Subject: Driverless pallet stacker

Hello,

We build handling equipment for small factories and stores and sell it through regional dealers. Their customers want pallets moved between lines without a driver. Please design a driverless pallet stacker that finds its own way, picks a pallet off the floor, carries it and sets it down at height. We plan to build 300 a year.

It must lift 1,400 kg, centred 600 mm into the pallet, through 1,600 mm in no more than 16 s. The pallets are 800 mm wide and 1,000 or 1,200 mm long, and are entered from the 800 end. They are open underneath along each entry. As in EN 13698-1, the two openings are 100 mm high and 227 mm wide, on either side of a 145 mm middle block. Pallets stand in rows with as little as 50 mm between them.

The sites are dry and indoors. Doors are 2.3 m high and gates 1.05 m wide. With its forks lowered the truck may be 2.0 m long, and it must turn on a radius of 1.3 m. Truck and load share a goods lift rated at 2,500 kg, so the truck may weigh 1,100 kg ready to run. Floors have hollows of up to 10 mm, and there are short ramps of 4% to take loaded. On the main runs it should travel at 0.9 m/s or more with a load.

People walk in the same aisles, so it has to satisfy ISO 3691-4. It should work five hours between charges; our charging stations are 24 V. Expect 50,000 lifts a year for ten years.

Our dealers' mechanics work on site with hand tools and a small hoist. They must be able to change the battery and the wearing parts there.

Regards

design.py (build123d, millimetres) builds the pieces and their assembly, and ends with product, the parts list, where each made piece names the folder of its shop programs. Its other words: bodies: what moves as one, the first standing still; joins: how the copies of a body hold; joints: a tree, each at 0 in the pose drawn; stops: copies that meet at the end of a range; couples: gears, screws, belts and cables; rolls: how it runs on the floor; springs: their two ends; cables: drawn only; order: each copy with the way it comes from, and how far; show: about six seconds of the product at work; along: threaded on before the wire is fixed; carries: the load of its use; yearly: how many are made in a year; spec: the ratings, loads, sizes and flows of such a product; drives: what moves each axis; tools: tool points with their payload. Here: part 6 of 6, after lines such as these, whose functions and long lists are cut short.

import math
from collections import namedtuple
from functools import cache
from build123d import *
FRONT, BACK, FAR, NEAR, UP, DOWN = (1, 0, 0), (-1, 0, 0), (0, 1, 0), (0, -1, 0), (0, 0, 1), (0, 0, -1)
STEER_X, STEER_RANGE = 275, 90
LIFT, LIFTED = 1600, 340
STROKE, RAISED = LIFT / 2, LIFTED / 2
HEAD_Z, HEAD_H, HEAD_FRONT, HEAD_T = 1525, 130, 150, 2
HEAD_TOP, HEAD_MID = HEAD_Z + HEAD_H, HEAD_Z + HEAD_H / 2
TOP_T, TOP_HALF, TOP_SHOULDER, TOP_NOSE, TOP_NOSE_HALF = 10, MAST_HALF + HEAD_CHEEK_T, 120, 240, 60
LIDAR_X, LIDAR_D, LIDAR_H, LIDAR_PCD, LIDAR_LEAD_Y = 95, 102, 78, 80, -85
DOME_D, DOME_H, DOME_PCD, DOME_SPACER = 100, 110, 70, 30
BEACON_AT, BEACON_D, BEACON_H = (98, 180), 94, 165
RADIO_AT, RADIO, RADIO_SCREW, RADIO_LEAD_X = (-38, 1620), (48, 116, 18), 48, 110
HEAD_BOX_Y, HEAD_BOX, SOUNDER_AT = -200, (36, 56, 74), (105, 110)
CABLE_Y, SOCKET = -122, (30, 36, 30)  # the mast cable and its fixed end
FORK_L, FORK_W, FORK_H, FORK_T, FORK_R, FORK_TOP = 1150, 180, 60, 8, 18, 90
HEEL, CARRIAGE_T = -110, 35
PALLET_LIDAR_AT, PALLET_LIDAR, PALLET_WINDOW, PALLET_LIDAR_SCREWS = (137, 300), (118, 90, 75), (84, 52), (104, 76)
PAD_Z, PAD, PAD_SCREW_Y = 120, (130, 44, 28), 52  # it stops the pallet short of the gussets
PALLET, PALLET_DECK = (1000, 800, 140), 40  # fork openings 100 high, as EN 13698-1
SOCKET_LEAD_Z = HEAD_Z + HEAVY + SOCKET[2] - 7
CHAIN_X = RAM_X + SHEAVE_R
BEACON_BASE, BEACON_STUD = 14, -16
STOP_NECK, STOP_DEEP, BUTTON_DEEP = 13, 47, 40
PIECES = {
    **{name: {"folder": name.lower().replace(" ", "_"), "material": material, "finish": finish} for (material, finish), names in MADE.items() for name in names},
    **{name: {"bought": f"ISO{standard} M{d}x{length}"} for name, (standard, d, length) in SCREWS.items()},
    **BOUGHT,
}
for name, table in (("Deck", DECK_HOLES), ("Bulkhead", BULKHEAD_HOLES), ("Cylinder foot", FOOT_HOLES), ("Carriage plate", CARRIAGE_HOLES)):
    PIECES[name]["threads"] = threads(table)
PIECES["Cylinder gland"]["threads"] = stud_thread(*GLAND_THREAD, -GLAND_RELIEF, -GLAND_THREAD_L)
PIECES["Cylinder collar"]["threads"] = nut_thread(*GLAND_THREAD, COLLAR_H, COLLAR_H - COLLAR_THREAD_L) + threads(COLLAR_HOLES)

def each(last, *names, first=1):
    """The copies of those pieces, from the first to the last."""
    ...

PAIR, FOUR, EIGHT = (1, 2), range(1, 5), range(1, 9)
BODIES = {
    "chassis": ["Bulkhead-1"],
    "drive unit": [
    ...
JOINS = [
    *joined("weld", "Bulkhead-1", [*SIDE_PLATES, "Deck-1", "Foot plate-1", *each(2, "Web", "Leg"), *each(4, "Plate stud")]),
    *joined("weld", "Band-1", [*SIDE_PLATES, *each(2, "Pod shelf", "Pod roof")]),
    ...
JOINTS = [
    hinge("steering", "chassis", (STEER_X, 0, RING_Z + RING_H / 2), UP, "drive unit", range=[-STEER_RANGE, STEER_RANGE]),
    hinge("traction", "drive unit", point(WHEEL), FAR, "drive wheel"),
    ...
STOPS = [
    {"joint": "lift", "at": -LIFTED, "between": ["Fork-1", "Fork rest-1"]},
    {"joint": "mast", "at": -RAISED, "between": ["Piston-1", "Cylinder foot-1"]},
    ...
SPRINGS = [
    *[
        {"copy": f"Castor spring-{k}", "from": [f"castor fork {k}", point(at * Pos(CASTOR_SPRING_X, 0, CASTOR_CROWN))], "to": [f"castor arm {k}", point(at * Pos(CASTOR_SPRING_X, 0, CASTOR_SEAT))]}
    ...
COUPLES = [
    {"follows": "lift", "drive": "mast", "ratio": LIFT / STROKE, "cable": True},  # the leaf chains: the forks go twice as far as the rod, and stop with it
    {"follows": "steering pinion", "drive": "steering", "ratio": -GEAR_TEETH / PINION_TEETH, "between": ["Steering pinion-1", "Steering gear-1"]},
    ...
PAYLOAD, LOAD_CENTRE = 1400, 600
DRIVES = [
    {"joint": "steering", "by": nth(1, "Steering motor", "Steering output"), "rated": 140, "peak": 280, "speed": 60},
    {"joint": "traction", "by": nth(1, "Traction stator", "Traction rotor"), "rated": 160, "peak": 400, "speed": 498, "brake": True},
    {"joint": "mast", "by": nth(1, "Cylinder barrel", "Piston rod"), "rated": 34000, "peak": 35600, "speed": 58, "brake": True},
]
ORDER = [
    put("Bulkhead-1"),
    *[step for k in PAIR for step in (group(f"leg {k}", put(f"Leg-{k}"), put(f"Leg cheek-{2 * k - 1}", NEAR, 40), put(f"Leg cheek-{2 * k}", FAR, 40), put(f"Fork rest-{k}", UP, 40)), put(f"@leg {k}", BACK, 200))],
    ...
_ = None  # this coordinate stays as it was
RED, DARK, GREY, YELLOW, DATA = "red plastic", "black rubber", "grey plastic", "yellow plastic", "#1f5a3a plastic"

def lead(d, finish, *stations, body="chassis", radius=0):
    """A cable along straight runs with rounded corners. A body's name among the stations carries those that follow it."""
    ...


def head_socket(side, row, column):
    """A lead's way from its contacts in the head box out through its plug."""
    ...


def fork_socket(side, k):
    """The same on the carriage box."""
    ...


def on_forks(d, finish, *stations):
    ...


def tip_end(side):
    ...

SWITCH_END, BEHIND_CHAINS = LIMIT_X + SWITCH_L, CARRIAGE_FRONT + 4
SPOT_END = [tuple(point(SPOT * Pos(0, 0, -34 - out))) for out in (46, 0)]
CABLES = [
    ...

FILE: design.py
    lead(5, DARK, *head_socket(1, 1, 1), (_, -134, _), (LIDAR_X + 5, LIDAR_LEAD_Y, _), (_, _, 1860), *SPOT_END),
    lead(6, DATA, *head_socket(1, -1, 2), (_, -120, _), (_, -80, HEAD_MID), (_, -DOME_D / 2, _)),
    lead(4, DARK, *head_socket(-1, 1, 1), (_, -270, _), (_, _, 1627), (_, -BEACON_AT[1], _), (_, _, HEAD_TOP + HEAD_T + BEACON_STUD)),
    lead(4, DARK, *head_socket(1, 1, 2), (_, -125, _), (_, -70, 1647), (_, 90, _), (BEACON_AT[0], 150, 1615), (_, BEACON_AT[1], _), (_, _, HEAD_TOP + HEAD_T + BEACON_STUD)),
    lead(4, DARK, *head_socket(1, -1, 1), (_, -125, _), (_, -70, 1533), (_, 50, _), (SOUNDER_AT[0], 80, 1595), (_, SOUNDER_AT[1], _), (_, _, HEAD_Z - HEAD_T + BUTTON_DEEP)),
    lead(5, DATA, *head_socket(-1, 1, 2), (_, -262, _), (RADIO_LEAD_X, -286, RADIO_AT[1]), (_, -TOP_HALF - 17, _), (70, _, _), (30, -TOP_HALF - 9, _), (RADIO_AT[0] + RADIO[0] / 2, _, _), radius=15),
    lead(8, GREY, *head_socket(1, -1, 0), (_, CABLE_Y, _), (CHAIN_X + SOCKET[0] / 2 - 2, _, SOCKET_LEAD_Z)),
    # On the carriage
    on_forks(6, DATA, *fork_socket(1, 1), (_, _, 372), (BEHIND_CHAINS, -76, _), (_, 100, _), (_, _, PALLET_LIDAR_AT[1] + PALLET_LIDAR[1] / 2)),
    on_forks(4, GREY, *fork_socket(-1, 0), (_, _, 176), (BEHIND_CHAINS, -92, _), (_, -36, _), (-61, 0, 160), (_, _, PAD_Z), (HEEL, _, _)),
    on_forks(6, DATA, *fork_socket(-1, -1), (_, _, 200), *tip_end(-1)),
    on_forks(6, DATA, *fork_socket(-1, 1), (_, _, 195), (BEHIND_CHAINS, -75, _), (_, 95, _), *tip_end(1)),
]

product = {
    "name": "Driverless pallet stacker",
    "yearly": 300,
    "pieces": PIECES,
    "bodies": BODIES,
    "joins": JOINS,
    "joints": JOINTS,
    "stops": STOPS,
    "springs": SPRINGS,
    "couples": COUPLES,
    "drives": DRIVES,
    "rolls": {
        "along": list(FRONT),
        "wheels": [["traction", "Wheel tyre-1"], *[[f"castor wheel {k}", f"Castor wheel-{k}"] for k in PAIR], *[[f"load roller {k}", f"Load roller-{k}"] for k in FOUR]],
        "driven_by": "traction",
    },
    "tools": [{"on": "Fork-1", "at": [HEEL - PAD[2] - LOAD_CENTRE, 0, LIFTED + FORK_TOP], "payload_kg": PAYLOAD}],
    "carries": [{"on": each(2, "Fork"), "newtons": round(9.81 * PAYLOAD)}],
    "cables": CABLES,
    "order": ORDER,
    "show": [
        {"move": {"traction": -300}, "seconds": 1.2},
        {"move": {"mast": STROKE - RAISED}, "seconds": 2},
        {"move": {"mast": (PALLET[2] - PALLET_DECK - FORK_TOP) / 2 - RAISED}, "seconds": 2},
        {"move": {"mast": -75}, "seconds": 0.6},
        {"move": {"traction": 0}, "seconds": 1.2},
        {"move": {"steering": STEER_RANGE}, "seconds": 0.8},
        {"move": {"steering": 0, "mast": 0}, "seconds": 0.8},
    ],
    "spec": {
        "size": [1755, 950, 2025],
        "grams": 950000,
        "volts": 24,
        "run_hours": 5,
        "loads": [{"in": "Cylinder barrel-1", "bar": 200}],
    },
}
